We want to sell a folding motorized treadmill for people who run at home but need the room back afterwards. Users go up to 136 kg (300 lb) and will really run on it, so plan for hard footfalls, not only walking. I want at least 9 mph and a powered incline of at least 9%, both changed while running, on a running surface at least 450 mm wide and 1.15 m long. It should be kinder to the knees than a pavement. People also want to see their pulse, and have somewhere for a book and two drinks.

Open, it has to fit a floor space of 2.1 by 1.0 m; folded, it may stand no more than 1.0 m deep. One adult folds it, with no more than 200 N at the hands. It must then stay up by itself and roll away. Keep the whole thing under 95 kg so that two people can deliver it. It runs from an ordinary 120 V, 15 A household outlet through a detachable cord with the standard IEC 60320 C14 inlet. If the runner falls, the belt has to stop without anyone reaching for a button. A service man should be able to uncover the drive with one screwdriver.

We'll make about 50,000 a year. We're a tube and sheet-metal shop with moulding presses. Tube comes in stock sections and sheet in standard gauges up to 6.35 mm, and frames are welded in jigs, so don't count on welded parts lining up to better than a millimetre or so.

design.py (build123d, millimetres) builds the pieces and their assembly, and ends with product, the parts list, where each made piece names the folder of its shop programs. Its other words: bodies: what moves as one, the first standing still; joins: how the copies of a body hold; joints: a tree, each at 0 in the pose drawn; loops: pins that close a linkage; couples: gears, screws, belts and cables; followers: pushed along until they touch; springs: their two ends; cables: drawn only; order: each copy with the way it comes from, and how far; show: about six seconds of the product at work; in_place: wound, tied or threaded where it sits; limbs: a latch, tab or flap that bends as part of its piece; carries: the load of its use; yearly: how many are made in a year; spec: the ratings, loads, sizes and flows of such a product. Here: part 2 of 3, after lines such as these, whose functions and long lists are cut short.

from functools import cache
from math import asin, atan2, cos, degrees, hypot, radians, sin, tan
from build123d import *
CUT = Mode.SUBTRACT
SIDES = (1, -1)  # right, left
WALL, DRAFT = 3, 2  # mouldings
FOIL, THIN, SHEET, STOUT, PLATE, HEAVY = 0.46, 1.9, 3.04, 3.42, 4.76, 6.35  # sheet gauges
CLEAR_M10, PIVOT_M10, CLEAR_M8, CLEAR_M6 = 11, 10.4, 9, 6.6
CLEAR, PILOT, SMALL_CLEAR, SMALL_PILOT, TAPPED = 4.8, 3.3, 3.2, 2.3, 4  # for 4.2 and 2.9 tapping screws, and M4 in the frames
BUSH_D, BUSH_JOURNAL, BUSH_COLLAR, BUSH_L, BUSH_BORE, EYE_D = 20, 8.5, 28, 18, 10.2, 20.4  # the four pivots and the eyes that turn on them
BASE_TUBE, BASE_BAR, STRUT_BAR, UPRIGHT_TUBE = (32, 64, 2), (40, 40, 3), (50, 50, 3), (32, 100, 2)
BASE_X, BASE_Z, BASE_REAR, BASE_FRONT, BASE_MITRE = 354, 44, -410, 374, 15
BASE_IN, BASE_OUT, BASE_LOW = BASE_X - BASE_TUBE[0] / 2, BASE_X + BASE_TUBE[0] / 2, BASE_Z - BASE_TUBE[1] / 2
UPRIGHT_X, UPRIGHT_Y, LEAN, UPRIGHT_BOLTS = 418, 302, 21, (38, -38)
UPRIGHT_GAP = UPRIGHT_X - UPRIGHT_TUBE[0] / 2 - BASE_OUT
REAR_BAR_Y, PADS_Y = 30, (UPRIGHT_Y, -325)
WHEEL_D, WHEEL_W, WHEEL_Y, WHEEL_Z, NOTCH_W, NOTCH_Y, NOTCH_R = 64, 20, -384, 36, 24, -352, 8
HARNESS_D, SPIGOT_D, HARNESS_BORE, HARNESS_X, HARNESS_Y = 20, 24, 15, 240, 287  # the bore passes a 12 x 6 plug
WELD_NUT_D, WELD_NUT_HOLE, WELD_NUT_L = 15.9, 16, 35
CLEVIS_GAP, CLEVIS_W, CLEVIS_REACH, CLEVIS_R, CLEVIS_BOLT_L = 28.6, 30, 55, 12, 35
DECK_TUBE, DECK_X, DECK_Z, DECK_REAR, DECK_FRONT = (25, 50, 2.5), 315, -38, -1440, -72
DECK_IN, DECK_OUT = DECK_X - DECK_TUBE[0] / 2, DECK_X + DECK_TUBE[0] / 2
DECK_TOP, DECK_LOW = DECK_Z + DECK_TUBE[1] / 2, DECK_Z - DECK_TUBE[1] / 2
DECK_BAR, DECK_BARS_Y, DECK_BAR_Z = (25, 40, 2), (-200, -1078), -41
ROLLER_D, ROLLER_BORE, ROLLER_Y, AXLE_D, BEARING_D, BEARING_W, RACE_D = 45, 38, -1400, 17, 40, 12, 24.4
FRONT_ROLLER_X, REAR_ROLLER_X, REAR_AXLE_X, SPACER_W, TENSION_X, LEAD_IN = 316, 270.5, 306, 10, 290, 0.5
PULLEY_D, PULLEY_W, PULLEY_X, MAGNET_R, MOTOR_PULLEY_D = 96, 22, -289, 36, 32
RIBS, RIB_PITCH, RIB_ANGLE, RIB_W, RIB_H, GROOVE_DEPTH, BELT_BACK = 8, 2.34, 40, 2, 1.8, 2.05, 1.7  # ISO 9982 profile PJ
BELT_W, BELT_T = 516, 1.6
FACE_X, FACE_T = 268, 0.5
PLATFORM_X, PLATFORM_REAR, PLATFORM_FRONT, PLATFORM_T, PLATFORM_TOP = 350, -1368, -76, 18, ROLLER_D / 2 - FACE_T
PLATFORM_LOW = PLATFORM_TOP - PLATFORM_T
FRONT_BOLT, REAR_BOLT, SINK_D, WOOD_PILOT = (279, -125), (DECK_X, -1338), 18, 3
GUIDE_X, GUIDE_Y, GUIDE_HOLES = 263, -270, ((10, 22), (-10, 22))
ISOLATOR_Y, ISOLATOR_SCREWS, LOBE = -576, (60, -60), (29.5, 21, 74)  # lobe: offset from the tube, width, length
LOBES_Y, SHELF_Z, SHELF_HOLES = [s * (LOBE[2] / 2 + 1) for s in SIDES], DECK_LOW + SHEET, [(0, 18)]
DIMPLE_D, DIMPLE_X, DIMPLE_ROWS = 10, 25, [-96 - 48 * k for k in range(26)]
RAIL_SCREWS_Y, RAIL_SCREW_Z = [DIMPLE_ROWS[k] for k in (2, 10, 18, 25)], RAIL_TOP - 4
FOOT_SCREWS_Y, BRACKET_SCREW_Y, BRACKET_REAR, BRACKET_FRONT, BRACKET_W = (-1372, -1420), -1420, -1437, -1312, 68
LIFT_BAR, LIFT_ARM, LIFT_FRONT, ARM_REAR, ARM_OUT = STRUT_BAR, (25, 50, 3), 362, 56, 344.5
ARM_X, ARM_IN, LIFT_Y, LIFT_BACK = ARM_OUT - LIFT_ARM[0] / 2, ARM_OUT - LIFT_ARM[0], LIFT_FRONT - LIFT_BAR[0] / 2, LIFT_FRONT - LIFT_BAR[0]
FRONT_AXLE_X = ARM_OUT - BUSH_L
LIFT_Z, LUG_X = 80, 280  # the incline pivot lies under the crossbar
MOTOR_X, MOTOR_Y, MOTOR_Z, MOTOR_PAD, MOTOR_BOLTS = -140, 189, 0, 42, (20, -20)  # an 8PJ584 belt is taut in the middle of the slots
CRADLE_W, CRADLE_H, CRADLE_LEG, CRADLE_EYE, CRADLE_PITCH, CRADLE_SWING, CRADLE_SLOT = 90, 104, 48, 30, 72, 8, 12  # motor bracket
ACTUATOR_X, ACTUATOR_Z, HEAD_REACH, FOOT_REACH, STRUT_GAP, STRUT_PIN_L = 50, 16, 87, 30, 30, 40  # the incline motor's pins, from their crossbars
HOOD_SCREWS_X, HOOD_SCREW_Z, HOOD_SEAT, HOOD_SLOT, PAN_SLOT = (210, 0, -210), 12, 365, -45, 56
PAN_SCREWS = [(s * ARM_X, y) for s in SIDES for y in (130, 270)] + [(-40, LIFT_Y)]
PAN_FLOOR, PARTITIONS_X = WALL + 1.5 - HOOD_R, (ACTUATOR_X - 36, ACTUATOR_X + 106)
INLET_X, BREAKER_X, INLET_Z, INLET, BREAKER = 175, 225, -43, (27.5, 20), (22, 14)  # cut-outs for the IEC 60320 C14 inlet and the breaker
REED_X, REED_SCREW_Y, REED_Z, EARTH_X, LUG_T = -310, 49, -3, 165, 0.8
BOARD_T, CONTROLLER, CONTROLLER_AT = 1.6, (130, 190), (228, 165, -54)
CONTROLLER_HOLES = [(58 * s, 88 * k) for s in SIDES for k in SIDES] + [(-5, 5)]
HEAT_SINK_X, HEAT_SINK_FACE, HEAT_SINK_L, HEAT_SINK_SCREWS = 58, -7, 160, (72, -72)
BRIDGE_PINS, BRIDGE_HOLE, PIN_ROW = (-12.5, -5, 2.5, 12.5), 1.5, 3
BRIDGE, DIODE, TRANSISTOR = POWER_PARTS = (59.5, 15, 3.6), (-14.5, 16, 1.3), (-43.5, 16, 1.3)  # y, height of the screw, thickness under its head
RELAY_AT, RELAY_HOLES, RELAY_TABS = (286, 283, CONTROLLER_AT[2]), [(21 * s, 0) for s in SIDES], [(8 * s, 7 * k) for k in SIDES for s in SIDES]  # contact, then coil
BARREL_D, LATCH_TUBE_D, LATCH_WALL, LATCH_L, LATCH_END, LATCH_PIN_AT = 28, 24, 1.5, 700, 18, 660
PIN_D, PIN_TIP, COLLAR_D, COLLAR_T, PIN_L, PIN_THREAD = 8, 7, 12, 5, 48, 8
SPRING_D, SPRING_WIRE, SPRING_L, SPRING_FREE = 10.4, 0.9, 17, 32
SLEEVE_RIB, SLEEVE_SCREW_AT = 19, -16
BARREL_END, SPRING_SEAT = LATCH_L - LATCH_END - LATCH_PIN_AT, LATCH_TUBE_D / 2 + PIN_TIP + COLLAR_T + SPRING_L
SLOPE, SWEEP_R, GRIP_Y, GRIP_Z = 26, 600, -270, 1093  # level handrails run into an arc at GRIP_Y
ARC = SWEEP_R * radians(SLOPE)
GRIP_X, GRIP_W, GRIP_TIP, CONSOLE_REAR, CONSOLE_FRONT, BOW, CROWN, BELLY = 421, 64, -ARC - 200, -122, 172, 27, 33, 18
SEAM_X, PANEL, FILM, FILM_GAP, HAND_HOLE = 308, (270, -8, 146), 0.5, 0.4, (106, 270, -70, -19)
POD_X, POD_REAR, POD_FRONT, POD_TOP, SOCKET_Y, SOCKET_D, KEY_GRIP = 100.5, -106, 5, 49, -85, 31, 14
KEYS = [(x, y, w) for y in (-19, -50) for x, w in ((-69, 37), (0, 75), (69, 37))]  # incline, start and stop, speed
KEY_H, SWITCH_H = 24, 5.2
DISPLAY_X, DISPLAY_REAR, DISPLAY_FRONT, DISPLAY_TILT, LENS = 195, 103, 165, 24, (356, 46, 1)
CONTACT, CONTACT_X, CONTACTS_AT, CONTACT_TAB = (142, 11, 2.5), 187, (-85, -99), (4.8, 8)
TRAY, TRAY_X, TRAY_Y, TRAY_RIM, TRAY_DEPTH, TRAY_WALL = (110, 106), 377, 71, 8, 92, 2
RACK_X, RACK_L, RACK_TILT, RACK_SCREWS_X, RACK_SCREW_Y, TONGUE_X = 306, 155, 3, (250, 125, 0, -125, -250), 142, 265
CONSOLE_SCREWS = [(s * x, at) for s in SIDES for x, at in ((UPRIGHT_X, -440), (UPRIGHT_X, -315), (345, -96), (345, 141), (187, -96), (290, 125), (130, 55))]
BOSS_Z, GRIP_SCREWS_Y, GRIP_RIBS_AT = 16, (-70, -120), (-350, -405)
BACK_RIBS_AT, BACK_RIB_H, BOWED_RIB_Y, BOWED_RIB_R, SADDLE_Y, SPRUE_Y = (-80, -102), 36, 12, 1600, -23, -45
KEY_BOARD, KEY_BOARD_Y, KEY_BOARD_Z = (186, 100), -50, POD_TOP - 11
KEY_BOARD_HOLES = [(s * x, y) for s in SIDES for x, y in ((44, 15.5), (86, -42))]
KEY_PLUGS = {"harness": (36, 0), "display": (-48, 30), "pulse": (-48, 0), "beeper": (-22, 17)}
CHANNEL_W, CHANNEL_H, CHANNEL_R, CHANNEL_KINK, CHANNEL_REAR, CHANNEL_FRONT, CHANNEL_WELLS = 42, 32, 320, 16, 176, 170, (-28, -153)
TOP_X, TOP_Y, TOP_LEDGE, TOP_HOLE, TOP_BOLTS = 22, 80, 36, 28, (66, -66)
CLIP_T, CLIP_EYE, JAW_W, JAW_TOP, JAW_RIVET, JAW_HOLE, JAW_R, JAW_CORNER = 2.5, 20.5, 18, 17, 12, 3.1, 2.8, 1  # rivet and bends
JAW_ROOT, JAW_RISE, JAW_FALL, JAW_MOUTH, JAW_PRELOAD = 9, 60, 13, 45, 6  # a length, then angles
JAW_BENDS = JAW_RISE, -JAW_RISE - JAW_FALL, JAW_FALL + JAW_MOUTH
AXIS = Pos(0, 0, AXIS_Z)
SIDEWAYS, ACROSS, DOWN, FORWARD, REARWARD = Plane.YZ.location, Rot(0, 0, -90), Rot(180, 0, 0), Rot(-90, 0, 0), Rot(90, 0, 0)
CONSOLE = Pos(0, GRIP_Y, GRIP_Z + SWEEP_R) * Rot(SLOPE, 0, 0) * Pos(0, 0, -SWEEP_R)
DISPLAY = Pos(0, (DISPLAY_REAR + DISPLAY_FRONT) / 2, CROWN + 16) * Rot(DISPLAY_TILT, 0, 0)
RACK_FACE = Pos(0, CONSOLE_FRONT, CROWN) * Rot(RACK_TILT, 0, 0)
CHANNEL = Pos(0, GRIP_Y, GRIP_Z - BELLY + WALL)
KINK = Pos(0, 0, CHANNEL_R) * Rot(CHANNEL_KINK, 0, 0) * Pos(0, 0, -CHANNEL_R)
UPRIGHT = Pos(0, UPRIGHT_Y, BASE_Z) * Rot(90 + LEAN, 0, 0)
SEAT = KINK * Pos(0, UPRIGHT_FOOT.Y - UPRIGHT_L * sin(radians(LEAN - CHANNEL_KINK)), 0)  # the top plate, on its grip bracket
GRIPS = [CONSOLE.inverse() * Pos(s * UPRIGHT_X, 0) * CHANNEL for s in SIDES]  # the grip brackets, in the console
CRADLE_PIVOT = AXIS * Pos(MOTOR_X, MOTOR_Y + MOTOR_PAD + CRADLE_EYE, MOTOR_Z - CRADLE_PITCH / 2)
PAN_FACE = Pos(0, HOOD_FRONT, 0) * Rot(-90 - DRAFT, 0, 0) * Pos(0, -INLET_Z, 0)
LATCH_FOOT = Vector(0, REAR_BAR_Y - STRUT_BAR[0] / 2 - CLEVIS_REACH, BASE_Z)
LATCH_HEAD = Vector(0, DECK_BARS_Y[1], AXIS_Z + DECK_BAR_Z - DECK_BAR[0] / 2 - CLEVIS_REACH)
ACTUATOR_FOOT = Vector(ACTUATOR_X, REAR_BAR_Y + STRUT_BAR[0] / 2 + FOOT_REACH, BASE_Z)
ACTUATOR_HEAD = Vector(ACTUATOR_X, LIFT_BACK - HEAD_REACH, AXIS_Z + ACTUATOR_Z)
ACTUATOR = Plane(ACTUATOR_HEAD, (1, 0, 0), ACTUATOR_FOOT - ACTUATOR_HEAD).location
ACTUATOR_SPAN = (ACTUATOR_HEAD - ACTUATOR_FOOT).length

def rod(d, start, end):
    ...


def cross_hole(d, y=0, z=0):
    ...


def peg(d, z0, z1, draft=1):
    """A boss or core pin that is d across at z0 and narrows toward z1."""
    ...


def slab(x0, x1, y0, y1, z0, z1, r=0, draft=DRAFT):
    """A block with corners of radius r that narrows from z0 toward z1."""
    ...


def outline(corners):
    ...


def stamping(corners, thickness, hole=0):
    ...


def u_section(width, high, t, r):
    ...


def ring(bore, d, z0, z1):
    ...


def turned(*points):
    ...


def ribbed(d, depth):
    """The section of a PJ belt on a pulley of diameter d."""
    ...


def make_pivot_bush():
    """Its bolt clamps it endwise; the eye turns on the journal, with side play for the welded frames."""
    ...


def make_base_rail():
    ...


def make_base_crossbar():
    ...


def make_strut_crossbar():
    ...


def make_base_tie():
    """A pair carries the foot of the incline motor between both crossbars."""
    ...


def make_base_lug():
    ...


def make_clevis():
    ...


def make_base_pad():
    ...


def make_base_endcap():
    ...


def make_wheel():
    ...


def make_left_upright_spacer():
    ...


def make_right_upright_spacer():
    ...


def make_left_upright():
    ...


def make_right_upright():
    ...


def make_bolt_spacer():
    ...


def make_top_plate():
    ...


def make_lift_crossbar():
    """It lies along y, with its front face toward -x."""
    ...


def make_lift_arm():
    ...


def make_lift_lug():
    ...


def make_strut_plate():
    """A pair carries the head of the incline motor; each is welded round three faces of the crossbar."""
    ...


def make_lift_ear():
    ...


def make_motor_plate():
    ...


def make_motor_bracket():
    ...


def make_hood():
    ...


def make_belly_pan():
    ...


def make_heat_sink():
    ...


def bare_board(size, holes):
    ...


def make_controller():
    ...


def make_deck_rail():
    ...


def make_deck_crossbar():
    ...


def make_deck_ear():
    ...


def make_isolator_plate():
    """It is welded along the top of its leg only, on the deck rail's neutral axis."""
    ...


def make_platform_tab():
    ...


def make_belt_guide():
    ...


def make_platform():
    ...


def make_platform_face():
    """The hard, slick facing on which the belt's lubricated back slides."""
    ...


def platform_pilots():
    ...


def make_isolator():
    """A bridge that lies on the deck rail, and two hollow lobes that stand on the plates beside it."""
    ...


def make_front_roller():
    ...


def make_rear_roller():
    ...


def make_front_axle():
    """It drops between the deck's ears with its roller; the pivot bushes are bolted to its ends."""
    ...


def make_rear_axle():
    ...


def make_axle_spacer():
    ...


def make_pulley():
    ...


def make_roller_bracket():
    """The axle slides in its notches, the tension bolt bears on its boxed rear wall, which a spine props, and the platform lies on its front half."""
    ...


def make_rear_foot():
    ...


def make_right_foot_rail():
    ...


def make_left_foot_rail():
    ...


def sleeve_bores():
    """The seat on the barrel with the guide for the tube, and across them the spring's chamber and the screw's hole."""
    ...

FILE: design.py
def make_latch_sleeve():
    with BuildPart() as sleeve:
        add([peg(BARREL_D + 7.5, 0, BARREL_END + WALL), peg(BARREL_D + 7.5, 0, -25)])
        add(Rot(0, -90, 0) * turned((0, 0), (9.5, 0), (9.5, SPRING_SEAT + 2), (0, SPRING_SEAT + WALL)))
        add(slab(BARREL_D / 2, SLEEVE_RIB, -3.5, 3.5, 0, SLEEVE_SCREW_AT - 4, 0, 0.6))
        add(sleeve_bores(), mode=CUT)
    return sleeve.part

def pin_head():
    """The tip drops into the tube, and the collar then bears in the barrel's wall."""
    r, collar, top = PIN_D / 2, COLLAR_D / 2, PIN_TIP + COLLAR_T
    return [(0, 0), (r - 0.8, 0), (r, 0.8), (r, PIN_TIP), (collar - 0.6, PIN_TIP), (collar, PIN_TIP + 0.6), (collar, top), (3, top)]


def make_latch_pin():
    return turned(*pin_head(), (3, PIN_L), (0, PIN_L))


def make_latch_spring():
    return ring(SPRING_D - 2 * SPRING_WIRE, SPRING_D, 0, SPRING_L)


def knob_room():
    """The hollow under the cap, and the seat for an M6 insert."""
    return turned((0, -3), (15.5, -3), (14.9, 8.5), (13, 10.5), (7, 10.5), (6.8, 0), (3.54, 0), (3.44, 10), (0, 10))


def make_latch_knob():
    with BuildPart() as knob:
        add(peg(36, -3, 13, 3))
        fillet(knob.edges().group_by(Axis.Z)[-1], 5)
        add(knob_room(), mode=CUT)
    return knob.part


# Console

def station(at, x=0, rise=0):
    """A place on the parting line, at a distance from the foot of the slope."""
    on_arc = min(max(at, -ARC), 0)
    return Pos(x, 0, SWEEP_R) * Rot(degrees(on_arc / SWEEP_R), 0, 0) * Pos(0, at - on_arc, rise - SWEEP_R)


def swept(x, half, high, end, rake, inset):
    """A drafted beam along the parting line, from a raked rear end to beyond the front edge."""
    lean, side = abs(high) * tan(radians(3)), high / abs(high)
    with BuildPart() as beam:
        with BuildSketch(Plane.XZ) as section:
            Polygon((x - half, 0), (x + half, 0), (x + half - lean, high), (x - half + lean, high), align=None)
        revolve(axis=Axis((0, 0, SWEEP_R), (-1, 0, 0)), revolution_arc=SLOPE)
        extrude(section.sketch, CONSOLE_FRONT + 10, (0, 1, 0))
        extrude(station(-ARC) * section.sketch, -GRIP_TIP - ARC + 10, -Plane(station(-ARC)).y_dir)
        split(bisect_by=Plane(station(end) * Rot(-90 - side * rake, 0, 0)).offset(inset))
    return beam.part


def front_edge(at, z0, z1, draft=3):
    """A block whose front is the bowed edge of console or book rack."""
    with BuildPart() as block:
        with BuildSketch(Pos(0, at, z0)):
            with BuildLine():
                bow = Bezier((-500, -BOW), (0, BOW), (500, -BOW))
                Polyline(bow @ 1, (500, -400), (-500, -400), bow @ 0)
            make_face()
        way = Vector(0, -abs(z1 - z0) * tan(radians(draft)), z1 - z0)
        extrude(amount=way.length, dir=way)
    return block.part


def ridges(body):
    """The outer edges that stand clear of the parting line."""
    found, faces = [], [(face, set(face.edges())) for face in body.faces()]
    for edge in body.edges():
        p = edge @ 0.5
        rise = Plane(station(SWEEP_R * atan2(p.Y, SWEEP_R - p.Z))).to_local_coords(p).Z
        a, b = (face.normal_at(p) for face, edges in faces if edge in edges)
        if abs(rise) > 1 and a.dot(b) < 0.9 and not body.is_inside(p + (a - b) * 0.2):
            found.append(edge)
    return found


@cache
def console_body(side, inset):
    """The upper (1) or lower (-1) half: two handrails, and the desk between them with its hand holes."""
    high, tip_rake, rear_rake, r = (CROWN - inset, 4, 12, 10) if side > 0 else (inset - BELLY, SLOPE + 3, 15, 7)
    x0, x1, y0, y1 = HAND_HOLE
    with BuildPart() as body:
        add([swept(s * GRIP_X, GRIP_W / 2 - inset, high, GRIP_TIP, tip_rake, inset) for s in SIDES])
        fillet([body.edges().sort_by_distance(station(GRIP_TIP, s * GRIP_X, high).position)[0] for s in SIDES], 2.2 * r - inset)
        add(swept(0, GRIP_X, high, CONSOLE_REAR, rear_rake, inset))
        add(Box(980, 200, 100, align=(Align.CENTER, Align.MIN, Align.CENTER), mode=Mode.PRIVATE) - front_edge(CONSOLE_FRONT - inset, -side, side * 60), mode=CUT)
        fillet(ridges(body.part), r - inset)
        with Locations([(s * (x0 + x1) / 2, 0) for s in SIDES]):
            grow = inset + 1.75
            add(slab((x0 - x1) / 2 - grow, (x1 - x0) / 2 + grow, y0 - grow, y1 + grow, 2 + side * 50, -side * 10, 6 + grow), mode=CUT)
    return body.part


@cache
def console_top(inset):
    """The upper half with the key pod and the display's wedge."""
    with BuildPart() as pod:
        add(slab(inset - POD_X, POD_X - inset, POD_REAR + inset, POD_FRONT - inset, 24, POD_TOP - inset, 7 - inset))
        fillet(pod.edges().group_by(Axis.Z)[-1], 4 - inset)
    with BuildPart() as wedge:
        add(slab(inset - DISPLAY_X, DISPLAY_X - inset, DISPLAY_REAR + inset, DISPLAY_FRONT - inset, 20, 70, 6 - inset))
        split(bisect_by=Plane(DISPLAY).offset(-inset), keep=Keep.BOTTOM)
    with BuildPart() as top:
        add([console_body(1, inset), pod.part, wedge.part])
    return top.part


def on_wall(solid, at, rise):
    """Trims a boss where it enters the curved wall."""
    return solid.split(Plane(station(at, 0, rise)), Keep.BOTTOM if rise > 0 else Keep.TOP)


def boss_at(x, at):
    return Pos(station(at, x, BOSS_Z).position)


def panel_outline(gap=0):
    x, rear, front = PANEL[0] - gap, PANEL[1] + gap, PANEL[2] - gap
    half = [(POD_X + 2 + gap, POD_FRONT + 2 + gap, 2), (POD_X + 2 + gap, rear, 2), (x, rear, 3), (x, front, 3), (DISPLAY_X + 2 + gap, front + 3, 2), (DISPLAY_X + 2 + gap, DISPLAY_REAR - 2 - gap, 2)]
    return half + [(-x, y, r) for x, y, r in reversed(half)]


def tray_opening(s, rear, front):
    return Pos(s * TRAY_X, TRAY_Y) * slab(-TRAY[0] / 2 - 0.3, TRAY[0] / 2 + 0.3, rear, front, -BELLY - 1, CROWN + 1, 4, 0)


def grip_rails():
    """Two ribs in each handrail stand on the edges of its grip bracket from end to end."""
    edges, foot = [s * (CHANNEL_W - STOUT) / 2 for s in SIDES], CHANNEL_H + 0.15  # with the coat
    with BuildPart() as rails:
        with Locations(*GRIPS):
            add([channel(outline([(x - 1, foot, 0), (x + 1, foot, 0), (x + 1.2, CROWN + BELLY, 0), (x - 1.2, CROWN + BELLY, 0)])) for x in edges])
        add(slab(-500, 500, -412, -14, 200, 0, 0, 1), mode=Mode.INTERSECT)
        add(console_body(1, WALL - 0.7), mode=Mode.INTERSECT)
    return rails.part


@cache
def upper_shells():
    """Left handrail, desk and right handrail, which meet at two seams."""
    reach = TRAY[1] / 2 / cos(radians(SLOPE))
    with BuildPart() as shells:
        add(console_top(0))
        add(console_top(WALL), mode=CUT)
        add([on_wall(boss_at(x, at) * peg(8.4, 0, 30, -0.6), at, CROWN - 2) for x, at in CONSOLE_SCREWS])
        add([boss_at(x, at) * peg(PILOT + 0.2, 0, 14, 0.6) for x, at in CONSOLE_SCREWS], mode=CUT)
        add(grip_rails())
        for at in GRIP_RIBS_AT:  # they brace the rails
            feet = [Pos(station(at, s * UPRIGHT_X, WALL - BELLY + CHANNEL_H).position) for s in SIDES]
            add([on_wall(foot * slab(1.5 - CHANNEL_W / 2, CHANNEL_W / 2 - 1.5, 0, 1.5, 0.5, 30, 0, -1), at, CROWN - 2) for foot in feet])
        add([tray_opening(s, -reach - 1.6, reach + 0.3) for s in SIDES], mode=CUT)
        add([Pos(s * SEAM_X, 0) * slab(-0.9, 0.9, -200, 200, 60, -1, 0, 0.6) for s in SIDES], mode=CUT)
    return [Part([shell]) for shell in shells.solids().sort_by(Axis.X)]


def make_left_handrail():
    return upper_shells()[0]


def make_right_handrail():
    return upper_shells()[2]

def make_console():
    ceiling = POD_TOP - WALL
    with BuildPart() as console:
        add(upper_shells()[1])
        with BuildSketch(Plane.XY.offset(CROWN - FILM)):
            add(outline(panel_outline()))
        extrude(amount=2, mode=CUT)
        with Locations(DISPLAY):  # rebate and window for the lens
            add(slab(-LENS[0] / 2 - 0.8, LENS[0] / 2 + 0.8, -LENS[1] / 2 - 0.8, LENS[1] / 2 + 0.8, 0, -LENS[2], 2.5, DISPLAY_TILT + 3), mode=CUT)
        with Locations(DISPLAY.position):
            add(slab(5 - LENS[0] / 2, LENS[0] / 2 - 5, -17, 17, 15, -15, 2, 0), mode=CUT)
        add([slab(x - w / 2 - 0.4, x + w / 2 + 0.4, y - KEY_H / 2 - 0.4, y + KEY_H / 2 + 0.4, ceiling, POD_TOP, 3.4, 0) for x, y, w in KEYS], mode=CUT)
        with Locations((0, KEY_BOARD_Y)), Locations(*KEY_BOARD_HOLES):
            add(peg(6.5, ceiling + 1, KEY_BOARD_Z))
            add(ring(0, SMALL_PILOT, KEY_BOARD_Z, ceiling + 0.6), mode=CUT)
        with Locations((0, SOCKET_Y, ceiling)):  # socket for the safety key; the keeper lies under its floor, so the magnet holds lightly
            add(peg(SOCKET_D + 6, 0.5, -WALL))
            add([peg(SOCKET_D, 0, 4, -5), ring(0, 12.2, -WALL, 1.6 - WALL)], mode=CUT)
        with BuildSketch(Pos(0, SOCKET_Y, ceiling + 1.2)):
            Polygon((-10, -10), (-3, -25), (3, -25), (10, -10), align=None)
        extrude(amount=4, mode=CUT)
        for place in [station(at, s * CONTACT_X, CROWN).position for s in SIDES for at in CONTACTS_AT]:
            with Locations(place), GridLocations(CONTACT[0] + 3 * FOIL, 1, 2, 1):
                Box(1.2, CONTACT_TAB[0] + 1.8, 9, mode=CUT)
    return console.part


def back_wells(wall):
    return [boss_at(x, at) * peg(9 + 2 * wall, wall - 2.5, -60, -1) for x, at in CONSOLE_SCREWS]


def rack_notch():
    return slab(-TONGUE_X - 1, TONGUE_X + 1, RACK_SCREW_Y + 10, CONSOLE_FRONT + 10, 1, -WALL)


def back_ribs():
    """Three ribs carry the desk from one top plate to the other, and a saddle holds the front end of each grip bracket."""
    reach, half, floor = UPRIGHT_X - TOP_X, CHANNEL_W / 2 + 0.1, 2 - BELLY
    bow = degrees(asin(reach / BOWED_RIB_R))
    with BuildPart() as ribs:
        with Locations([(s * UPRIGHT_X, SADDLE_Y) for s in SIDES]):
            add(slab(-28, 28, -1.2, 1.2, floor, 10, 0, 0.6))
        with Locations(*GRIPS):
            add(channel(outline([(-half, 0, 3 * STOUT), (half, 0, 3 * STOUT), (half + 1, CROWN, 0), (-half - 1, CROWN, 0)]), 10), mode=CUT)
        with Locations([station(at, 0, floor).position for at in BACK_RIBS_AT]):
            add(slab(-reach, reach, -1.2, 1.2, 0, BACK_RIB_H, 0, 0.6))
        with BuildSketch(Pos(0, BOWED_RIB_Y - BOWED_RIB_R, floor) * Rot(0, 0, -bow - 1) * SIDEWAYS), Locations((BOWED_RIB_R, 0)):
            Trapezoid(2.4, BACK_RIB_H, 89.4, align=(Align.CENTER, Align.MIN))
        revolve(axis=Axis((0, BOWED_RIB_Y - BOWED_RIB_R, 0), (0, 0, 1)), revolution_arc=2 * bow + 2)
        with Locations([(s * (reach + 20), SADDLE_Y - 20) for s in SIDES]):
            add(slab(-20, 20, -12, 12, floor, CROWN, 0, -0.6), mode=CUT)
    return ribs.part


def plate_windows():
    """The top plates come up through them, and their ledges carry the ribs."""
    seat = GRIPS[0] * SEAT
    with BuildPart() as window:
        with Locations((UPRIGHT_X, seat.position.Y)):
            add([slab(-x - 1.5, TOP_X + 1.5, y - 5, TOP_Y + 1, -BELLY - 1, CROWN, 4, 0.6) for x, y in ((TOP_X, -TOP_Y), (TOP_LEDGE, 0))])
        split(bisect_by=Plane(seat), keep=Keep.BOTTOM)
    return [window.part, window.part.mirror(Plane.YZ)]


def make_console_back():
    reach, drop = TRAY[1] / 2 / cos(radians(SLOPE)), (CROWN + BELLY) * tan(radians(SLOPE))
    with BuildPart() as back:
        add(console_body(-1, 0))
        add(console_body(-1, WALL), mode=CUT)
        add([on_wall(well, at, 2 - BELLY) for well, (_, at) in zip(back_wells(2.5), CONSOLE_SCREWS)])
        add(back_wells(0) + [boss_at(x, at) * ring(0, CLEAR, -3, 0) for x, at in CONSOLE_SCREWS], mode=CUT)
        add(back_ribs())
        with Locations((0, SPRUE_Y)):  # the sprue is cut off at this pad
            add(peg(8, WALL - BELLY, -BELLY, 5))
        add([tray_opening(s, -reach - drop, reach - drop + 1) for s in SIDES] + [rack_notch(), *plate_windows()], mode=CUT)
        with Locations([station(y - ARC, s * UPRIGHT_X, WALL / 2 - BELLY).position for s in SIDES for y in GRIP_SCREWS_Y]):
            Cylinder(2.7, 10, mode=CUT)
        with Locations((0, KEY_BOARD_Y)), Locations(KEY_PLUGS["beeper"]), GridLocations(7, 7, 3, 3):
            Hole(1.5)
        with Locations([(x, RACK_SCREW_Y) for x in RACK_SCREWS_X]):
            add(peg(9, 1 - BELLY, -WALL))
            add(peg(PILOT + 0.1, -WALL, WALL - BELLY, 0.6), mode=CUT)
    return back.part


def channel(section, beyond=0):
    """A section carried along the grip bracket: level, round the kink and up the slope."""
    with BuildPart() as body:
        with BuildSketch(Plane.XZ) as flat:
            add(section)
        revolve(axis=Axis((0, 0, CHANNEL_R), (1, 0, 0)), revolution_arc=CHANNEL_KINK)
        extrude(flat.sketch, CHANNEL_REAR + beyond, (0, -1, 0))
        extrude(KINK * flat.sketch, CHANNEL_FRONT + beyond, Plane(KINK).y_dir)
    return body.part


def channel_holes():
    """Place and size: the console's screws and wells, the top plate's bolts, the harness."""
    return [(Pos(0, y), 4) for y in GRIP_SCREWS_Y] + [(Pos(0, y), 20) for y in CHANNEL_WELLS] + [(SEAT, HARNESS_D)] + [(SEAT * Pos(0, y), CLEAR_M8) for y in TOP_BOLTS]


def make_grip_bracket():
    with BuildPart() as bracket:
        add(channel(u_section(CHANNEL_W, CHANNEL_H, STOUT, 2 * STOUT)))
        for place, d in channel_holes():
            with Locations(place):
                Cylinder(d / 2, 4 * STOUT, mode=CUT)
    return bracket.part


def rack_body(inset):
    with BuildPart() as body:
        add(slab(inset - RACK_X, RACK_X - inset, CONSOLE_FRONT - 30, CONSOLE_FRONT + RACK_L + 10, -WALL, 50))
        add(front_edge(CONSOLE_FRONT + RACK_L - inset, -WALL - 1, 60), mode=Mode.INTERSECT)
        add(front_edge(CONSOLE_FRONT + 0.3 + inset, -WALL - 1, 60, -1), mode=CUT)
        split(bisect_by=Plane(RACK_FACE).offset(-inset), keep=Keep.BOTTOM)
        fillet([e for e in body.edges() if e.center().Z > 0], 5 - inset)
    return body.part


def make_book_rack():
    with BuildPart() as rack:
        add(rack_body(0))
        add(slab(-TONGUE_X, TONGUE_X, RACK_SCREW_Y - 10, CONSOLE_FRONT + 10, -WALL, 0, 4))
        add(rack_body(WALL), mode=CUT)
        with Locations([(x, RACK_SCREW_Y) for x in RACK_SCREWS_X]):
            Hole(CLEAR / 2)
        with Locations(RACK_FACE):
            add(slab(-DISPLAY_X, DISPLAY_X, 8, RACK_L, 1, -0.6, 2, 10) & front_edge(RACK_L - 12, -1, 2, -10), mode=CUT)
            with Locations([(56 * k, 128 - 28 * row, -0.6) for k in range(-3, 4) for row in range(abs(k) < 2, 5)]):
                add(peg(DIMPLE_D, 0, -0.8, 20), mode=CUT)
    return rack.part


def tray_body(inset):
    """An upright cup under the console's slope."""
    x, y = TRAY[0] / 2 - inset, TRAY[1] / 2 - inset
    with BuildPart() as body:
        add(slab(-x, x, -y, y, 30, inset - TRAY_DEPTH, 9 - inset, 1.5))
        fillet(body.edges().group_by(Axis.Z)[0], 4 - inset)
    return body.part


def make_tray():
    with BuildPart() as tray:
        add(tray_body(0))
        split(bisect_by=Plane(Rot(SLOPE, 0, 0)), keep=Keep.BOTTOM)
        with BuildSketch(Rot(SLOPE, 0, 0)):
            RectangleRounded(TRAY[0] + 2 * TRAY_RIM, TRAY[1] / cos(radians(SLOPE)) + 2 * TRAY_RIM, 5)
        extrude(amount=TRAY_WALL, dir=(0, 0, 1))
        add(tray_body(TRAY_WALL), mode=CUT)
    return tray.part


def make_lens():
    return slab(-LENS[0] / 2, LENS[0] / 2, -LENS[1] / 2, LENS[1] / 2, 0, LENS[2], 2, 0)


def make_panel_film():
    return stamping(panel_outline(FILM_GAP), FILM)


def make_keypad():
    """Six hollow keys in a springy web. Its rim stands on the board, and a stem under each key reaches a switch."""
    web, top = POD_TOP - WALL - KEY_BOARD_Z, POD_TOP + 2.5 - KEY_BOARD_Z
    with BuildPart() as keypad:
        add(slab(-92.5, 92.5, -66, -2.5, 0, web, 3))
        add(slab(-90.5, 90.5, -64, -4.5, 0, web - 1, 1.5), mode=CUT)
        for x, y, w in KEYS:
            with Locations((x, y)):
                add(slab(-w / 2, w / 2, -KEY_H / 2, KEY_H / 2, web, top, 3, 4))
                add(slab(2 - w / 2, w / 2 - 2, 2 - KEY_H / 2, KEY_H / 2 - 2, web - 1, top - 3, 1.5), mode=CUT)
                add(peg(5, top - 3, SWITCH_H))
        with BuildSketch(Plane.XY.offset(top)):  # arrows
            for x, y, _ in KEYS:
                if x:
                    with Locations((x, y)):
                        RegularPolygon(4, 3, rotation=90 if y == KEYS[0][1] else -90)
        extrude(amount=-0.5, mode=CUT)
        with Locations([(x, KEY_BOARD_Y + y) for x, y in KEY_BOARD_HOLES[::2]]):
            Hole(3.5)
    return keypad.part


def make_console_board():
    return bare_board(KEY_BOARD, KEY_BOARD_HOLES)


def make_pulse_contact():
    (length, width, r), (tab, leg) = CONTACT, CONTACT_TAB
    with BuildPart() as contact:
        with BuildSketch(Plane.XZ):
            add(u_section(length + 4 * FOIL, leg, FOIL, FOIL))
        extrude(amount=tab / 2, both=True)
        with BuildSketch():
            RectangleRounded(length - 2, width, r)
        extrude(amount=FOIL)
    return contact.part


def make_safety_key():
    """The cord is knotted inside the grip and leaves at its top, so a pull from any side tips the key out."""
    with BuildPart() as key:
        add([peg(SOCKET_D - 3, 0, 5, 3), slab(-1.6, 1.6, -10, 10, 5, KEY_GRIP, 1, 3), peg(8, 5, KEY_GRIP, 3)])
        add([ring(0, 12.1, 0, 3), turned((8, 0), (12, 0), (11.8, 3), (8.2, 3)), peg(5, 3, KEY_GRIP - 2, 3)], mode=CUT)
        Hole(1.25)
    return key.part


def jaw_line():
    """The middle of the jaw's strip, along x: root, hump, a long fall until the nose lies on the clip, and the lead-in."""
    r = JAW_R + FOIL / 2
    with BuildLine() as line:
        flat = Line((-JAW_TOP, 0), (JAW_ROOT - JAW_TOP, 0))
        for bend, length in zip(JAW_BENDS, (1, None, 2)):
            arc = JernArc(flat @ 1, flat % 1, r, bend)
            fall = ((arc @ 1).Y - r * (1 - cos(radians(JAW_FALL)))) / sin(radians(JAW_FALL))
            flat = Line(arc @ 1, arc @ 1 + (arc % 1) * (length or fall))
    return Plane((0, 0, FOIL / 2), (0, -1, 0), (-1, 0, 0)) * line.wire()


def make_clip_jaw():
    line = jaw_line()
    with BuildPart() as jaw:
        with BuildSketch(Plane.XZ.offset(-JAW_TOP)):
            Rectangle(JAW_W, FOIL, align=(Align.CENTER, Align.MIN))
        sweep(path=line)
        corners = jaw.edges().filter_by(lambda e: e.length < 1.1 * FOIL).sort_by(Axis.Y)
        fillet(corners[:2] + corners[-2:], JAW_CORNER)
        with Locations((0, JAW_RIVET)):
            Hole(JAW_HOLE / 2)
    return jaw.part


def make_clip():
    """The jaw presses the cloth onto two saw teeth, whose steep flanks face its root; two ribs keep it straight."""
    nose = jaw_line().edges().filter_by(GeomType.CIRCLE).sort_by(Axis.Y)[0].arc_center.Y
    with BuildPart() as clip:
        add(slab(-14, 14, -24, 24, 0, CLIP_T, 3))
        with BuildSketch(Plane.YZ):
            for behind in (3, 6):
                y, top = nose + behind, CLIP_T + (behind - 0.6) * tan(radians(JAW_FALL))
                Polygon((y - 2.4, CLIP_T), (y + 0.1, CLIP_T), (y, top), (y - 0.3, top), align=None)
        extrude(amount=JAW_W / 2, both=True)
        with GridLocations(JAW_W + 1.8, 1, 2, 1):
            add(slab(-0.75, 0.75, JAW_TOP - JAW_ROOT, JAW_TOP, CLIP_T, CLIP_T + 1.5, 0, 5))
        with Locations([(0, s * CLIP_EYE) for s in SIDES]):
            Hole(1.25)
        with Locations((0, JAW_RIVET)):
            Hole(JAW_HOLE / 2)
    return clip.part


# Bought parts

def make_screw(d, length, head, high):
    """Button or pan head."""
    return turned((0, -length), (d / 2, -length), (d / 2, 0), (head / 2, 0), (head / 2, high / 3), (head / 4, high), (0, high))


def make_sunk_screw(d, length, head):
    return turned((0, -length), (d / 2, -length), (d / 2, (d - head) / 2), (head / 2, 0), (0, 0))


def make_nut(d, flats, high):
    with BuildPart() as nut:
        with BuildSketch():
            RegularPolygon(flats / 2, 6, major_radius=False)
            Circle(d / 2, mode=CUT)
        extrude(amount=high)
    return nut.part


def make_bolt(d, length, flats, high):
    with BuildPart() as bolt:
        add([make_nut(d, flats, high), ring(0, d, -length, high)])
    return bolt.part


def make_shoulder_screw(length):
    """ISO 7379, 10 with M8: its nut tightens on the shoulder and leaves the pivot free."""
    return turned((0, 7), (8, 7), (8, 0), (5, 0), (5, -length), (4, -length), (4, -length - 13), (0, -length - 13))


def make_rivet(d, grip):
    with BuildPart() as rivet:
        add(make_screw(d, grip, 1.75 * d, 0.6 * d))
        mirror(about=Plane.XY.offset(-grip / 2))
    return rivet.part


def make_belt(near, far, span, section):
    """Round two wheels of these diameters, the far one along +x; section: radius and z on the near one."""
    a, b, k = near / 2, far / 2, (near - far) / 2 / span
    q = (1 - k * k) ** 0.5
    with BuildPart() as belt:
        with BuildLine() as path:
            ThreePointArc((a * k, a * q), (-a, 0), (a * k, -a * q))
            Line((a * k, -a * q), (span + b * k, -b * q))
            ThreePointArc((span + b * k, -b * q), (span + b, 0), (span + b * k, b * q))
            Line((span + b * k, b * q), (a * k, a * q))
        with BuildSketch(Plane((0, 0, 0), (k, q, 0), (q, -k, 0))):
            Polygon(*section, align=None)
        sweep(path=path.wire())
    return belt.part


def make_walking_belt():
    return make_belt(ROLLER_D, ROLLER_D, -ROLLER_Y, [(ROLLER_D / 2 + t, s * BELT_W / 2) for s in SIDES for t in (0, BELT_T)[::s]])


def make_drive_motor():
    """Its axis is z, and its mounting pad faces +x."""
    with BuildPart() as motor:
        add(ring(0, 80, -90, 125))
        with Locations((MOTOR_PAD - 5, 0, 0)):
            Box(10, 30, 80)
        add([ring(0, 15.1, -90, 125)] + [rod(6, (MOTOR_PAD, 0, z), (MOTOR_PAD - 12, 0, z)) for z in MOTOR_BOLTS], mode=CUT)
    return motor.part


def make_flywheel():
    """With the motor's shaft, ribbed pulley and fan. It clears hood and pan over the bracket's whole swing."""
    with BuildPart() as rotor:
        add([ring(0, 15, -100, 136), ring(0, 100, -135, -93), ring(0, MOTOR_PULLEY_D, PULLEY_X - MOTOR_X - PULLEY_W / 2, -135)])
        add(Pos(0, 0, PULLEY_X - MOTOR_X) * turned(*ribbed(MOTOR_PULLEY_D, GROOVE_DEPTH)), mode=CUT)
        with Locations((0, 0, 131)), PolarLocations(20, 6):
            Box(30, 1.5, 9, rotation=(35, 0, 0))
    return rotor.part


def make_incline_motor():
    with BuildPart() as motor:
        add([slab(-14, 14, -13, 13, -13, 25, 3, 0), slab(-28, 96, -30, 30, 25, 58, 24, 0), rod(56, (67, 0, -30), (67, 0, 25)), ring(0, 16, 58, 165)])
        add(cross_hole(PIVOT_M10), mode=CUT)
    return motor.part


def make_incline_rod():
    with BuildPart() as tube:
        add([ring(0, 24, 62, ACTUATOR_SPAN), rod(25, (-14, 0, ACTUATOR_SPAN), (14, 0, ACTUATOR_SPAN))])
        add([ring(0, 16.1, 62, 165), cross_hole(PIVOT_M10, 0, ACTUATOR_SPAN)], mode=CUT)
    return tube.part


def make_panel_part(cutout, tabs, socket):
    """The IEC 60320 C14 inlet or the breaker: a flange, a body with two barbs, and tabs behind."""
    w, h = cutout[0] / 2 - 0.1, cutout[1] / 2 - 0.1
    with BuildPart() as part:
        add([slab(-w - 2, w + 2, -h - 2, h + 2, 0, 2.5, 2, 0), slab(-w, w, -h, h, 0, -20, 1, 0)])
        with BuildSketch(Plane.XZ):
            Polygon((-w - 0.6, -WALL), (-w, -9), (w, -9), (w + 0.6, -WALL), align=None)
        extrude(amount=3, both=True)
        with Locations([(x, 0, -24) for x in tabs]):
            Box(0.8, 6.3, 8)
        add(slab(-12.2, 12.2, -8.2, 8.2, 2.5, -15, 3, 0) if socket else slab(-8, 8, -5, 5, 2.5, 7, 2, 10), mode=CUT if socket else Mode.ADD)
    return part.part


def make_earth_lug(bore=4.3, half=4):
    with BuildPart() as lug:
        add([slab(-half, half, -10, half, 0, LUG_T, half - 0.5, 0), rod(4, (0, -7, 2.2), (0, -15, 2.2))])
        Hole(bore / 2)
    return lug.part


def make_rectifier():
    """It stands on its four leads, with its back on x = 0."""
    _, screw, thick = BRIDGE
    with BuildPart() as rectifier:
        add(slab(-thick, 0, -15, 15, screw - 11, screw + 9, 0, 0))
        add([slab(-PIN_ROW - 0.35, 0.35 - PIN_ROW, y - 0.5, y + 0.5, -BOARD_T - 1, screw - 11, 0, 0) for y in BRIDGE_PINS])
        add(cross_hole(SMALL_CLEAR, 0, screw), mode=CUT)
    return rectifier.part


def make_motor_relay():
    with BuildPart() as relay:
        add([slab(-25, 25, -7, 7, 0, 2, 3, 0), slab(-16, 16, -13.5, 13.5, 0, 27, 1, 0)])
        with Locations(*RELAY_TABS):
            add(slab(-3.15, 3.15, -0.4, 0.4, 27, 35, 0, 0))
        with Locations(*RELAY_HOLES):
            Hole(SMALL_CLEAR / 2)
    return relay.part


def make_harness_plug():
    return slab(-3, 3, -6, 6, 0, -12, 0.5, 0)


def make_harness_socket():
    with BuildPart() as socket:
        add(slab(-4, 4, -7, 7, -7, 10, 1, 0))
        add(make_harness_plug(), mode=CUT)
    return socket.part


def make_reed_switch():
    with BuildPart() as switch:
        add([slab(0, 7, -20, 6, 0, 6, 1, 0), slab(-5, 1, -6, 6, 0, 2, 0.5, 0)])
        add([ring(0, 6, 2, 6), ring(0, SMALL_CLEAR, 0, 2)], mode=CUT)
    return switch.part


def make_grommet():
    """Its membrane stretches over the plug and closes on the cable."""
    bore, r = HARNESS_BORE / 2, HARNESS_D / 2
    return turned((bore, -6), (r, -6), (r + 1, -3), (r, -3), (r, 0), (13, 0), (13, 2), (4, 2), (4, 1), (bore, 1))


def make_display():
    return slab(-LENS[0] / 2, LENS[0] / 2, -23, 23, 0, -7, 1, 0)


def out(s, x, y, z):
    """A place on side s, with its z pointing outward."""
    return Pos(s * x, y, z) * Rot(0, 90 * s, 0)


MOTOR = AXIS * Pos(MOTOR_X, MOTOR_Y, MOTOR_Z) * SIDEWAYS
POWER_BOARD = AXIS * Pos(CONTROLLER_AT)
SINK_FACE = POWER_BOARD * Pos(HEAT_SINK_X + HEAT_SINK_FACE, 0, BOARD_T)

EARTH_POINTS = AXIS * Pos(EARTH_X, LIFT_Y, LIFT_BAR[1] / 2), Pos(EARTH_X, UPRIGHT_Y, BASE_Z + BASE_BAR[1] / 2) * Rot(0, 0, 90)
STATIC_LUGS = AXIS * Pos(DECK_X, BRACKET_SCREW_Y, DECK_TOP + WALL) * Rot(0, 0, 180), AXIS * Pos(TENSION_X, BRACKET_REAR - 1.6) * REARWARD * Rot(0, 0, 90)  # deck rail, rear axle
PAN_GROMMET = AXIS * Pos(HARNESS_X, HARNESS_Y, PAN_FLOOR)
CONSOLE_BOARD = CONSOLE * Pos(0, KEY_BOARD_Y, KEY_BOARD_Z - BOARD_T)
KEY = CONSOLE * Pos(0, SOCKET_Y, POD_TOP - WALL)
CLIP = Pos(0, -143, 972) * REARWARD
CLEVIS_X = CLEVIS_GAP / 2 + SHEET
LATCH_PINS, STRUT_PINS = (LATCH_FOOT, LATCH_HEAD), (ACTUATOR_FOOT, ACTUATOR_HEAD)
STRUT_CHEEKS = [Pos(s * (STRUT_GAP + PLATE) / 2, 0) * SIDEWAYS for s in SIDES]
CONNECTOR = Pos(UPRIGHT_X, 0) * CHANNEL * SEAT * Pos(0, 0, -45)
TOP_BOLT_PLACES = [Pos(s * UPRIGHT_X, 0) * CHANNEL * SEAT * Pos(0, y) for s in SIDES for y in TOP_BOLTS]
BEARINGS = [AXIS * out(s, x - BEARING_W, y, 0) for x, y in ((FRONT_ROLLER_X, 0), (REAR_ROLLER_X, ROLLER_Y)) for s in SIDES]

if __name__ == "__main__":
    clevis, bush, spacer = make_clevis(), make_pivot_bush(), make_axle_spacer()
    frame_screw, sink_screw = make_screw(TAPPED, 10, 8, 3.1), make_screw(3, 10, 5.6, 2.4)
    short_screw, long_screw, small_screw = make_screw(4.2, 13, 8, 3.5), make_screw(4.2, 16, 8, 3.5), make_screw(2.9, 9.5, 5.5, 2.4)
    hex_bolt, locknut, small_locknut = make_bolt(10, 40, 16, 6.4), make_nut(10, 16, 11.4), make_nut(8, 13, 9.2)
    assembly = Compound(children=[
        *[Pos(s * BASE_X, 0, BASE_Z) * make_base_rail() for s in SIDES],  # Base rail
        Pos(0, UPRIGHT_Y, BASE_Z) * ACROSS * make_base_crossbar(),  # Base crossbar-1
        Pos(0, REAR_BAR_Y, BASE_Z) * ACROSS * make_strut_crossbar(),  # Strut crossbar-1
        *[Pos(ACTUATOR_FOOT) * cheek * make_base_tie() for cheek in STRUT_CHEEKS],  # Base tie
        *[Pos(s * (LUG_X - PLATE / 2), LIFT_Y, LIFT_Z) * SIDEWAYS * make_base_lug() for s in SIDES],  # Base lug
        *[Pos(pin) * way * Pos(0, 0, -CLEVIS_REACH) * clevis for pin, way in zip(LATCH_PINS, (REARWARD, DOWN))],  # Clevis
        *[out(s, BASE_OUT - WELD_NUT_L, UPRIGHT_Y + y, BASE_Z) * ring(10, WELD_NUT_D, 0, WELD_NUT_L) for s in SIDES for y in UPRIGHT_BOLTS],  # Base weld nut
        *[Pos(s * BASE_X, y) * make_base_pad() for s in SIDES for y in PADS_Y],  # Base pad
        *[Pos(s * BASE_X, y, 6) * DOWN * long_screw for s in SIDES for y in PADS_Y],  # Pad screw
        *[Pos(s * BASE_X, BASE_FRONT, BASE_Z) * FORWARD * make_base_endcap() for s in SIDES],  # Base endcap
        *[out(s, BASE_X, WHEEL_Y, WHEEL_Z) * make_wheel() for s in SIDES],  # Wheel
        *[out(s, BASE_OUT, WHEEL_Y, WHEEL_Z) * make_screw(10, 50, 17.5, 5.5) for s in SIDES],  # Wheel bolt
        *[out(s, BASE_IN, WHEEL_Y, WHEEL_Z) * DOWN * locknut for s in SIDES],  # Wheel nut
        Pos(HARNESS_X, UPRIGHT_Y, BASE_Z + BASE_BAR[1] / 2) * make_grommet(),  # Grommet-1
        Pos(BASE_OUT + UPRIGHT_GAP / 2, UPRIGHT_Y, BASE_Z) * SIDEWAYS * make_right_upright_spacer(),  # Right upright spacer-1
        Pos(-BASE_OUT - UPRIGHT_GAP / 2, UPRIGHT_Y, BASE_Z) * SIDEWAYS * make_left_upright_spacer(),  # Left upright spacer-1
        Pos(UPRIGHT_X, 0) * UPRIGHT * make_right_upright(),  # Right upright-1
        Pos(-UPRIGHT_X, 0) * UPRIGHT * make_left_upright(),  # Left upright-1
        *[Pos(s * UPRIGHT_X, 0) * CHANNEL * SEAT * Pos(0, 0, -PLATE / 2) * Rot(0, 90 - 90 * s, 0) * make_top_plate() for s in SIDES],  # Top plate
        *[out(s, UPRIGHT_X, UPRIGHT_Y + y, BASE_Z) * make_bolt_spacer() for s in SIDES for y in UPRIGHT_BOLTS],  # Bolt spacer
        *[out(s, UPRIGHT_X + UPRIGHT_TUBE[0] / 2, UPRIGHT_Y + y, BASE_Z) * ring(10.5, 20, 0, 2) for s in SIDES for y in UPRIGHT_BOLTS],  # Upright washer
        *[out(s, UPRIGHT_X + UPRIGHT_TUBE[0] / 2 + 2, UPRIGHT_Y + y, BASE_Z) * make_screw(10, 90, 17.5, 5.5) for s in SIDES for y in UPRIGHT_BOLTS],  # Upright bolt

        AXIS * Pos(0, LIFT_Y) * ACROSS * make_lift_crossbar(),  # Lift crossbar-1
        *[AXIS * Pos(s * ARM_X, 0) * make_lift_arm() for s in SIDES],  # Lift arm
        *[AXIS * Pos(s * (ARM_OUT + PLATE / 2), 0) * SIDEWAYS * make_lift_ear() for s in SIDES],  # Lift ear
        *[Pos(s * (LUG_X + BUSH_JOURNAL / 2), LIFT_Y, LIFT_Z) * SIDEWAYS * make_lift_lug() for s in SIDES],  # Lift lug
        *[Pos(ACTUATOR_HEAD) * cheek * make_strut_plate() for cheek in STRUT_CHEEKS],  # Strut plate
        *[CRADLE_PIVOT * Pos(s * (CRADLE_W + SHEET) / 2, 0) * SIDEWAYS * make_motor_plate() for s in SIDES],  # Motor plate
        *[out(s, LUG_X, LIFT_Y, LIFT_Z) * bush for s in SIDES],  # Pivot bush
        *[out(s, LUG_X - PLATE, LIFT_Y, LIFT_Z) * DOWN * hex_bolt for s in SIDES],  # Lug bolt
        *[out(s, LUG_X + BUSH_L, LIFT_Y, LIFT_Z) * locknut for s in SIDES],  # Lug nut
        MOTOR * make_drive_motor(),  # Drive motor-1
        MOTOR * make_flywheel(),  # Flywheel-1
        AXIS * Pos(MOTOR_X, MOTOR_Y + MOTOR_PAD, MOTOR_Z) * FORWARD * make_motor_bracket(),  # Motor bracket-1
        *[MOTOR * out(1, MOTOR_PAD + SHEET, 0, z) * make_bolt(6, 12, 10, 4) for z in MOTOR_BOLTS],  # Motor bolt
        CRADLE_PIVOT * out(-1, CRADLE_W / 2 + SHEET, 0, 0) * make_bolt(10, 110, 16, 6.4),  # Motor pivot bolt-1
        CRADLE_PIVOT * out(1, CRADLE_W / 2 + SHEET, 0, 0) * locknut,  # Motor pivot nut-1
        *[CRADLE_PIVOT * out(s, CRADLE_W / 2 + SHEET, 0, CRADLE_PITCH) * make_bolt(10, 20, 16, 6.4) for s in SIDES],  # Motor clamp bolt
        *[CRADLE_PIVOT * out(s, CRADLE_W / 2 - SHEET, 0, CRADLE_PITCH) * DOWN * locknut for s in SIDES],  # Motor clamp nut
        AXIS * Pos(PULLEY_X, 0) * Rot(degrees(atan2(MOTOR_Z, MOTOR_Y)), 0, 0) * SIDEWAYS * make_belt(PULLEY_D, MOTOR_PULLEY_D, hypot(MOTOR_Y, MOTOR_Z), ribbed(PULLEY_D, RIB_H)),  # Motor belt-1
        ACTUATOR * make_incline_motor(),  # Incline motor-1
        ACTUATOR * make_incline_rod(),  # Incline rod-1
        *[Pos(pin) * out(-1, CLEVIS_X, 0, 0) * make_shoulder_screw(CLEVIS_BOLT_L) for pin in LATCH_PINS],  # Clevis bolt
        *[Pos(pin) * out(1, CLEVIS_BOLT_L - CLEVIS_X, 0, 0) * small_locknut for pin in LATCH_PINS],  # Clevis nut
        *[Pos(pin) * out(-1, STRUT_GAP / 2 + PLATE, 0, 0) * make_shoulder_screw(STRUT_PIN_L) for pin in STRUT_PINS],  # Strut pin
        *[Pos(pin) * out(1, STRUT_PIN_L - STRUT_GAP / 2 - PLATE, 0, 0) * small_locknut for pin in STRUT_PINS],  # Strut nut
        *[place * make_earth_lug() for place in EARTH_POINTS],  # Earth lug
        *[place * Pos(0, 0, LUG_T) * frame_screw for place in EARTH_POINTS],  # Earth screw
        AXIS * make_belly_pan(),  # Belly pan-1
        PAN_GROMMET * make_grommet(),  # Grommet-2
        *[AXIS * Pos(x, y, -LIFT_ARM[1] / 2 - 2.5) * DOWN * frame_screw for x, y in PAN_SCREWS],  # Pan screw
        POWER_BOARD * make_controller(),  # Controller-1
        *[POWER_BOARD * Pos(x, y, BOARD_T) * small_screw for x, y in CONTROLLER_HOLES],  # Controller screw
        POWER_BOARD * Pos(HEAT_SINK_X, 0, BOARD_T) * make_heat_sink(),  # Heat sink-1
        *[POWER_BOARD * Pos(HEAT_SINK_X, y) * DOWN * sink_screw for y in HEAT_SINK_SCREWS],  # Heat sink screw
        *[SINK_FACE * out(-1, thick, y, z) * sink_screw for y, z, thick in POWER_PARTS],  # Heat sink screw
        SINK_FACE * Pos(0, BRIDGE[0]) * make_rectifier(),  # Rectifier-1
        AXIS * Pos(RELAY_AT) * make_motor_relay(),  # Motor relay-1
        *[AXIS * Pos(RELAY_AT) * Pos(x, y, 2) * small_screw for x, y in RELAY_HOLES],  # Relay screw
        AXIS * PAN_FACE * Pos(INLET_X, 0) * make_panel_part(INLET, (-7, 0, 7), True),  # Power inlet-1
        AXIS * PAN_FACE * Pos(BREAKER_X, 0) * make_panel_part(BREAKER, (-6, 6), False),  # Breaker switch-1
        AXIS * Pos(REED_X, REED_SCREW_Y, REED_Z) * make_reed_switch(),  # Reed switch-1
        AXIS * Pos(REED_X, REED_SCREW_Y, REED_Z + 2) * small_screw,  # Reed screw-1
        AXIS * make_hood(),  # Hood-1
        *[AXIS * Pos(x, HOOD_SEAT, HOOD_SCREW_Z) * FORWARD * frame_screw for x in HOOD_SCREWS_X],  # Hood screw

        *[AXIS * Pos(s * DECK_X, 0, DECK_Z) * make_deck_rail() for s in SIDES],  # Deck rail
        *[AXIS * Pos(0, y, DECK_BAR_Z) * REARWARD * ACROSS * make_deck_crossbar() for y in DECK_BARS_Y],  # Deck crossbar
        *[AXIS * Pos(s * (DECK_OUT + HEAVY / 2), 0) * SIDEWAYS * make_deck_ear() for s in SIDES],  # Deck ear
        *[AXIS * Pos(s * DECK_OUT, ISOLATOR_Y + y, DECK_LOW) * Rot(0, 0, 90 * s) * DOWN * make_isolator_plate() for s in SIDES for y in LOBES_Y],  # Isolator plate
        *[AXIS * Pos(s * DECK_IN, FRONT_BOLT[1], PLATFORM_LOW) * Rot(0, 0, 90 * s) * make_platform_tab() for s in SIDES],  # Platform tab
        *[AXIS * Pos(s * DECK_X, ISOLATOR_Y) * Rot(0, 0, 90 - 90 * s) * make_isolator() for s in SIDES],  # Isolator
        *[AXIS * Pos(s * DECK_X, ISOLATOR_Y + y, DECK_TOP + 4) * frame_screw for s in SIDES for y in ISOLATOR_SCREWS],  # Isolator screw
        *[AXIS * Pos(s * DECK_X, 0) * make_roller_bracket() for s in SIDES],  # Roller bracket
        STATIC_LUGS[0] * make_earth_lug(),  # Earth lug-3
        *[AXIS * Pos(s * DECK_X, BRACKET_SCREW_Y, DECK_TOP + WALL + LUG_T * (s > 0)) * frame_screw for s in SIDES],  # Bracket screw
        AXIS * Pos(0, 0, PLATFORM_TOP) * make_platform(),  # Platform-1
        AXIS * Pos(0, 0, PLATFORM_TOP + FACE_T / 2) * make_platform_face(),  # Platform face-1
        *[AXIS * Pos(s * FRONT_BOLT[0], FRONT_BOLT[1], PLATFORM_TOP - 0.04) * make_sunk_screw(8, 35, 17.9) for s in SIDES],  # Front platform bolt
        *[AXIS * Pos(s * REAR_BOLT[0], REAR_BOLT[1], PLATFORM_TOP - 0.04) * make_sunk_screw(8, 100, 17.9) for s in SIDES],  # Rear platform bolt
        *[AXIS * Pos(s * x, y, z) * DOWN * small_locknut for (x, y), z in ((FRONT_BOLT, PLATFORM_LOW - HEAVY), (REAR_BOLT, DECK_LOW)) for s in SIDES],  # Platform nut
        *[AXIS * Pos(s * GUIDE_X, GUIDE_Y, PLATFORM_LOW) * Rot(0, 0, -90 * s) * make_belt_guide() for s in SIDES],  # Belt guide
        *[AXIS * Pos(x, y, PLATFORM_LOW - THIN) * DOWN * long_screw for x, y in platform_pilots()[-4:]],  # Guide screw
        AXIS * SIDEWAYS * make_front_roller(),  # Front roller-1
        AXIS * SIDEWAYS * make_front_axle(),  # Front axle-1
        AXIS * Pos(PULLEY_X, 0) * SIDEWAYS * make_pulley(),  # Pulley-1
        AXIS * out(1, PULLEY_X - PULLEY_W / 2, MAGNET_R, 0) * ring(0, 6, 0, 3),  # Speed magnet-1
        AXIS * Pos(0, ROLLER_Y) * SIDEWAYS * make_rear_roller(),  # Rear roller-1
        AXIS * Pos(0, ROLLER_Y) * SIDEWAYS * make_rear_axle(),  # Rear axle-1
        *[place * ring(AXLE_D, RACE_D, 0, BEARING_W) for place in BEARINGS],  # Bearing inner ring
        *[place * ring(RACE_D + 0.1, BEARING_D, 0, BEARING_W) for place in BEARINGS],  # Bearing outer ring
        *[place * Pos(0, 0, BEARING_W + SPACER_W) * DOWN * spacer for place in BEARINGS],  # Axle spacer
        *[AXIS * out(s, FRONT_AXLE_X, 0, 0) * bush for s in SIDES],  # Pivot bush
        *[AXIS * out(s, ARM_OUT + PLATE, 0, 0) * hex_bolt for s in SIDES],  # Pivot bolt
        *[AXIS * Pos(s * TENSION_X, BRACKET_REAR) * REARWARD * ring(6.4, 12, 0, 1.6) for s in SIDES],  # Tension washer
        STATIC_LUGS[1] * make_earth_lug(6.4, 6),  # Roller earth lug-1
        *[AXIS * Pos(s * TENSION_X, BRACKET_REAR - 1.6 - LUG_T * (s > 0)) * REARWARD * make_screw(6, 60, 10.5, 3.3) for s in SIDES],  # Tension bolt
        AXIS * DOWN * SIDEWAYS * make_walking_belt(),  # Walking belt-1
        AXIS * Pos(DECK_X, 0) * make_right_foot_rail(),  # Right foot rail-1
        AXIS * Pos(-DECK_X, 0) * make_left_foot_rail(),  # Left foot rail-1
        *[AXIS * Pos(s * DECK_X, y, RAIL_SCREW_Z) * make_sunk_screw(4, 30, 8) for s in SIDES for y in RAIL_SCREWS_Y],  # Rail screw
        *[Pos(s * DECK_X, 0) * make_rear_foot() for s in SIDES],  # Rear foot
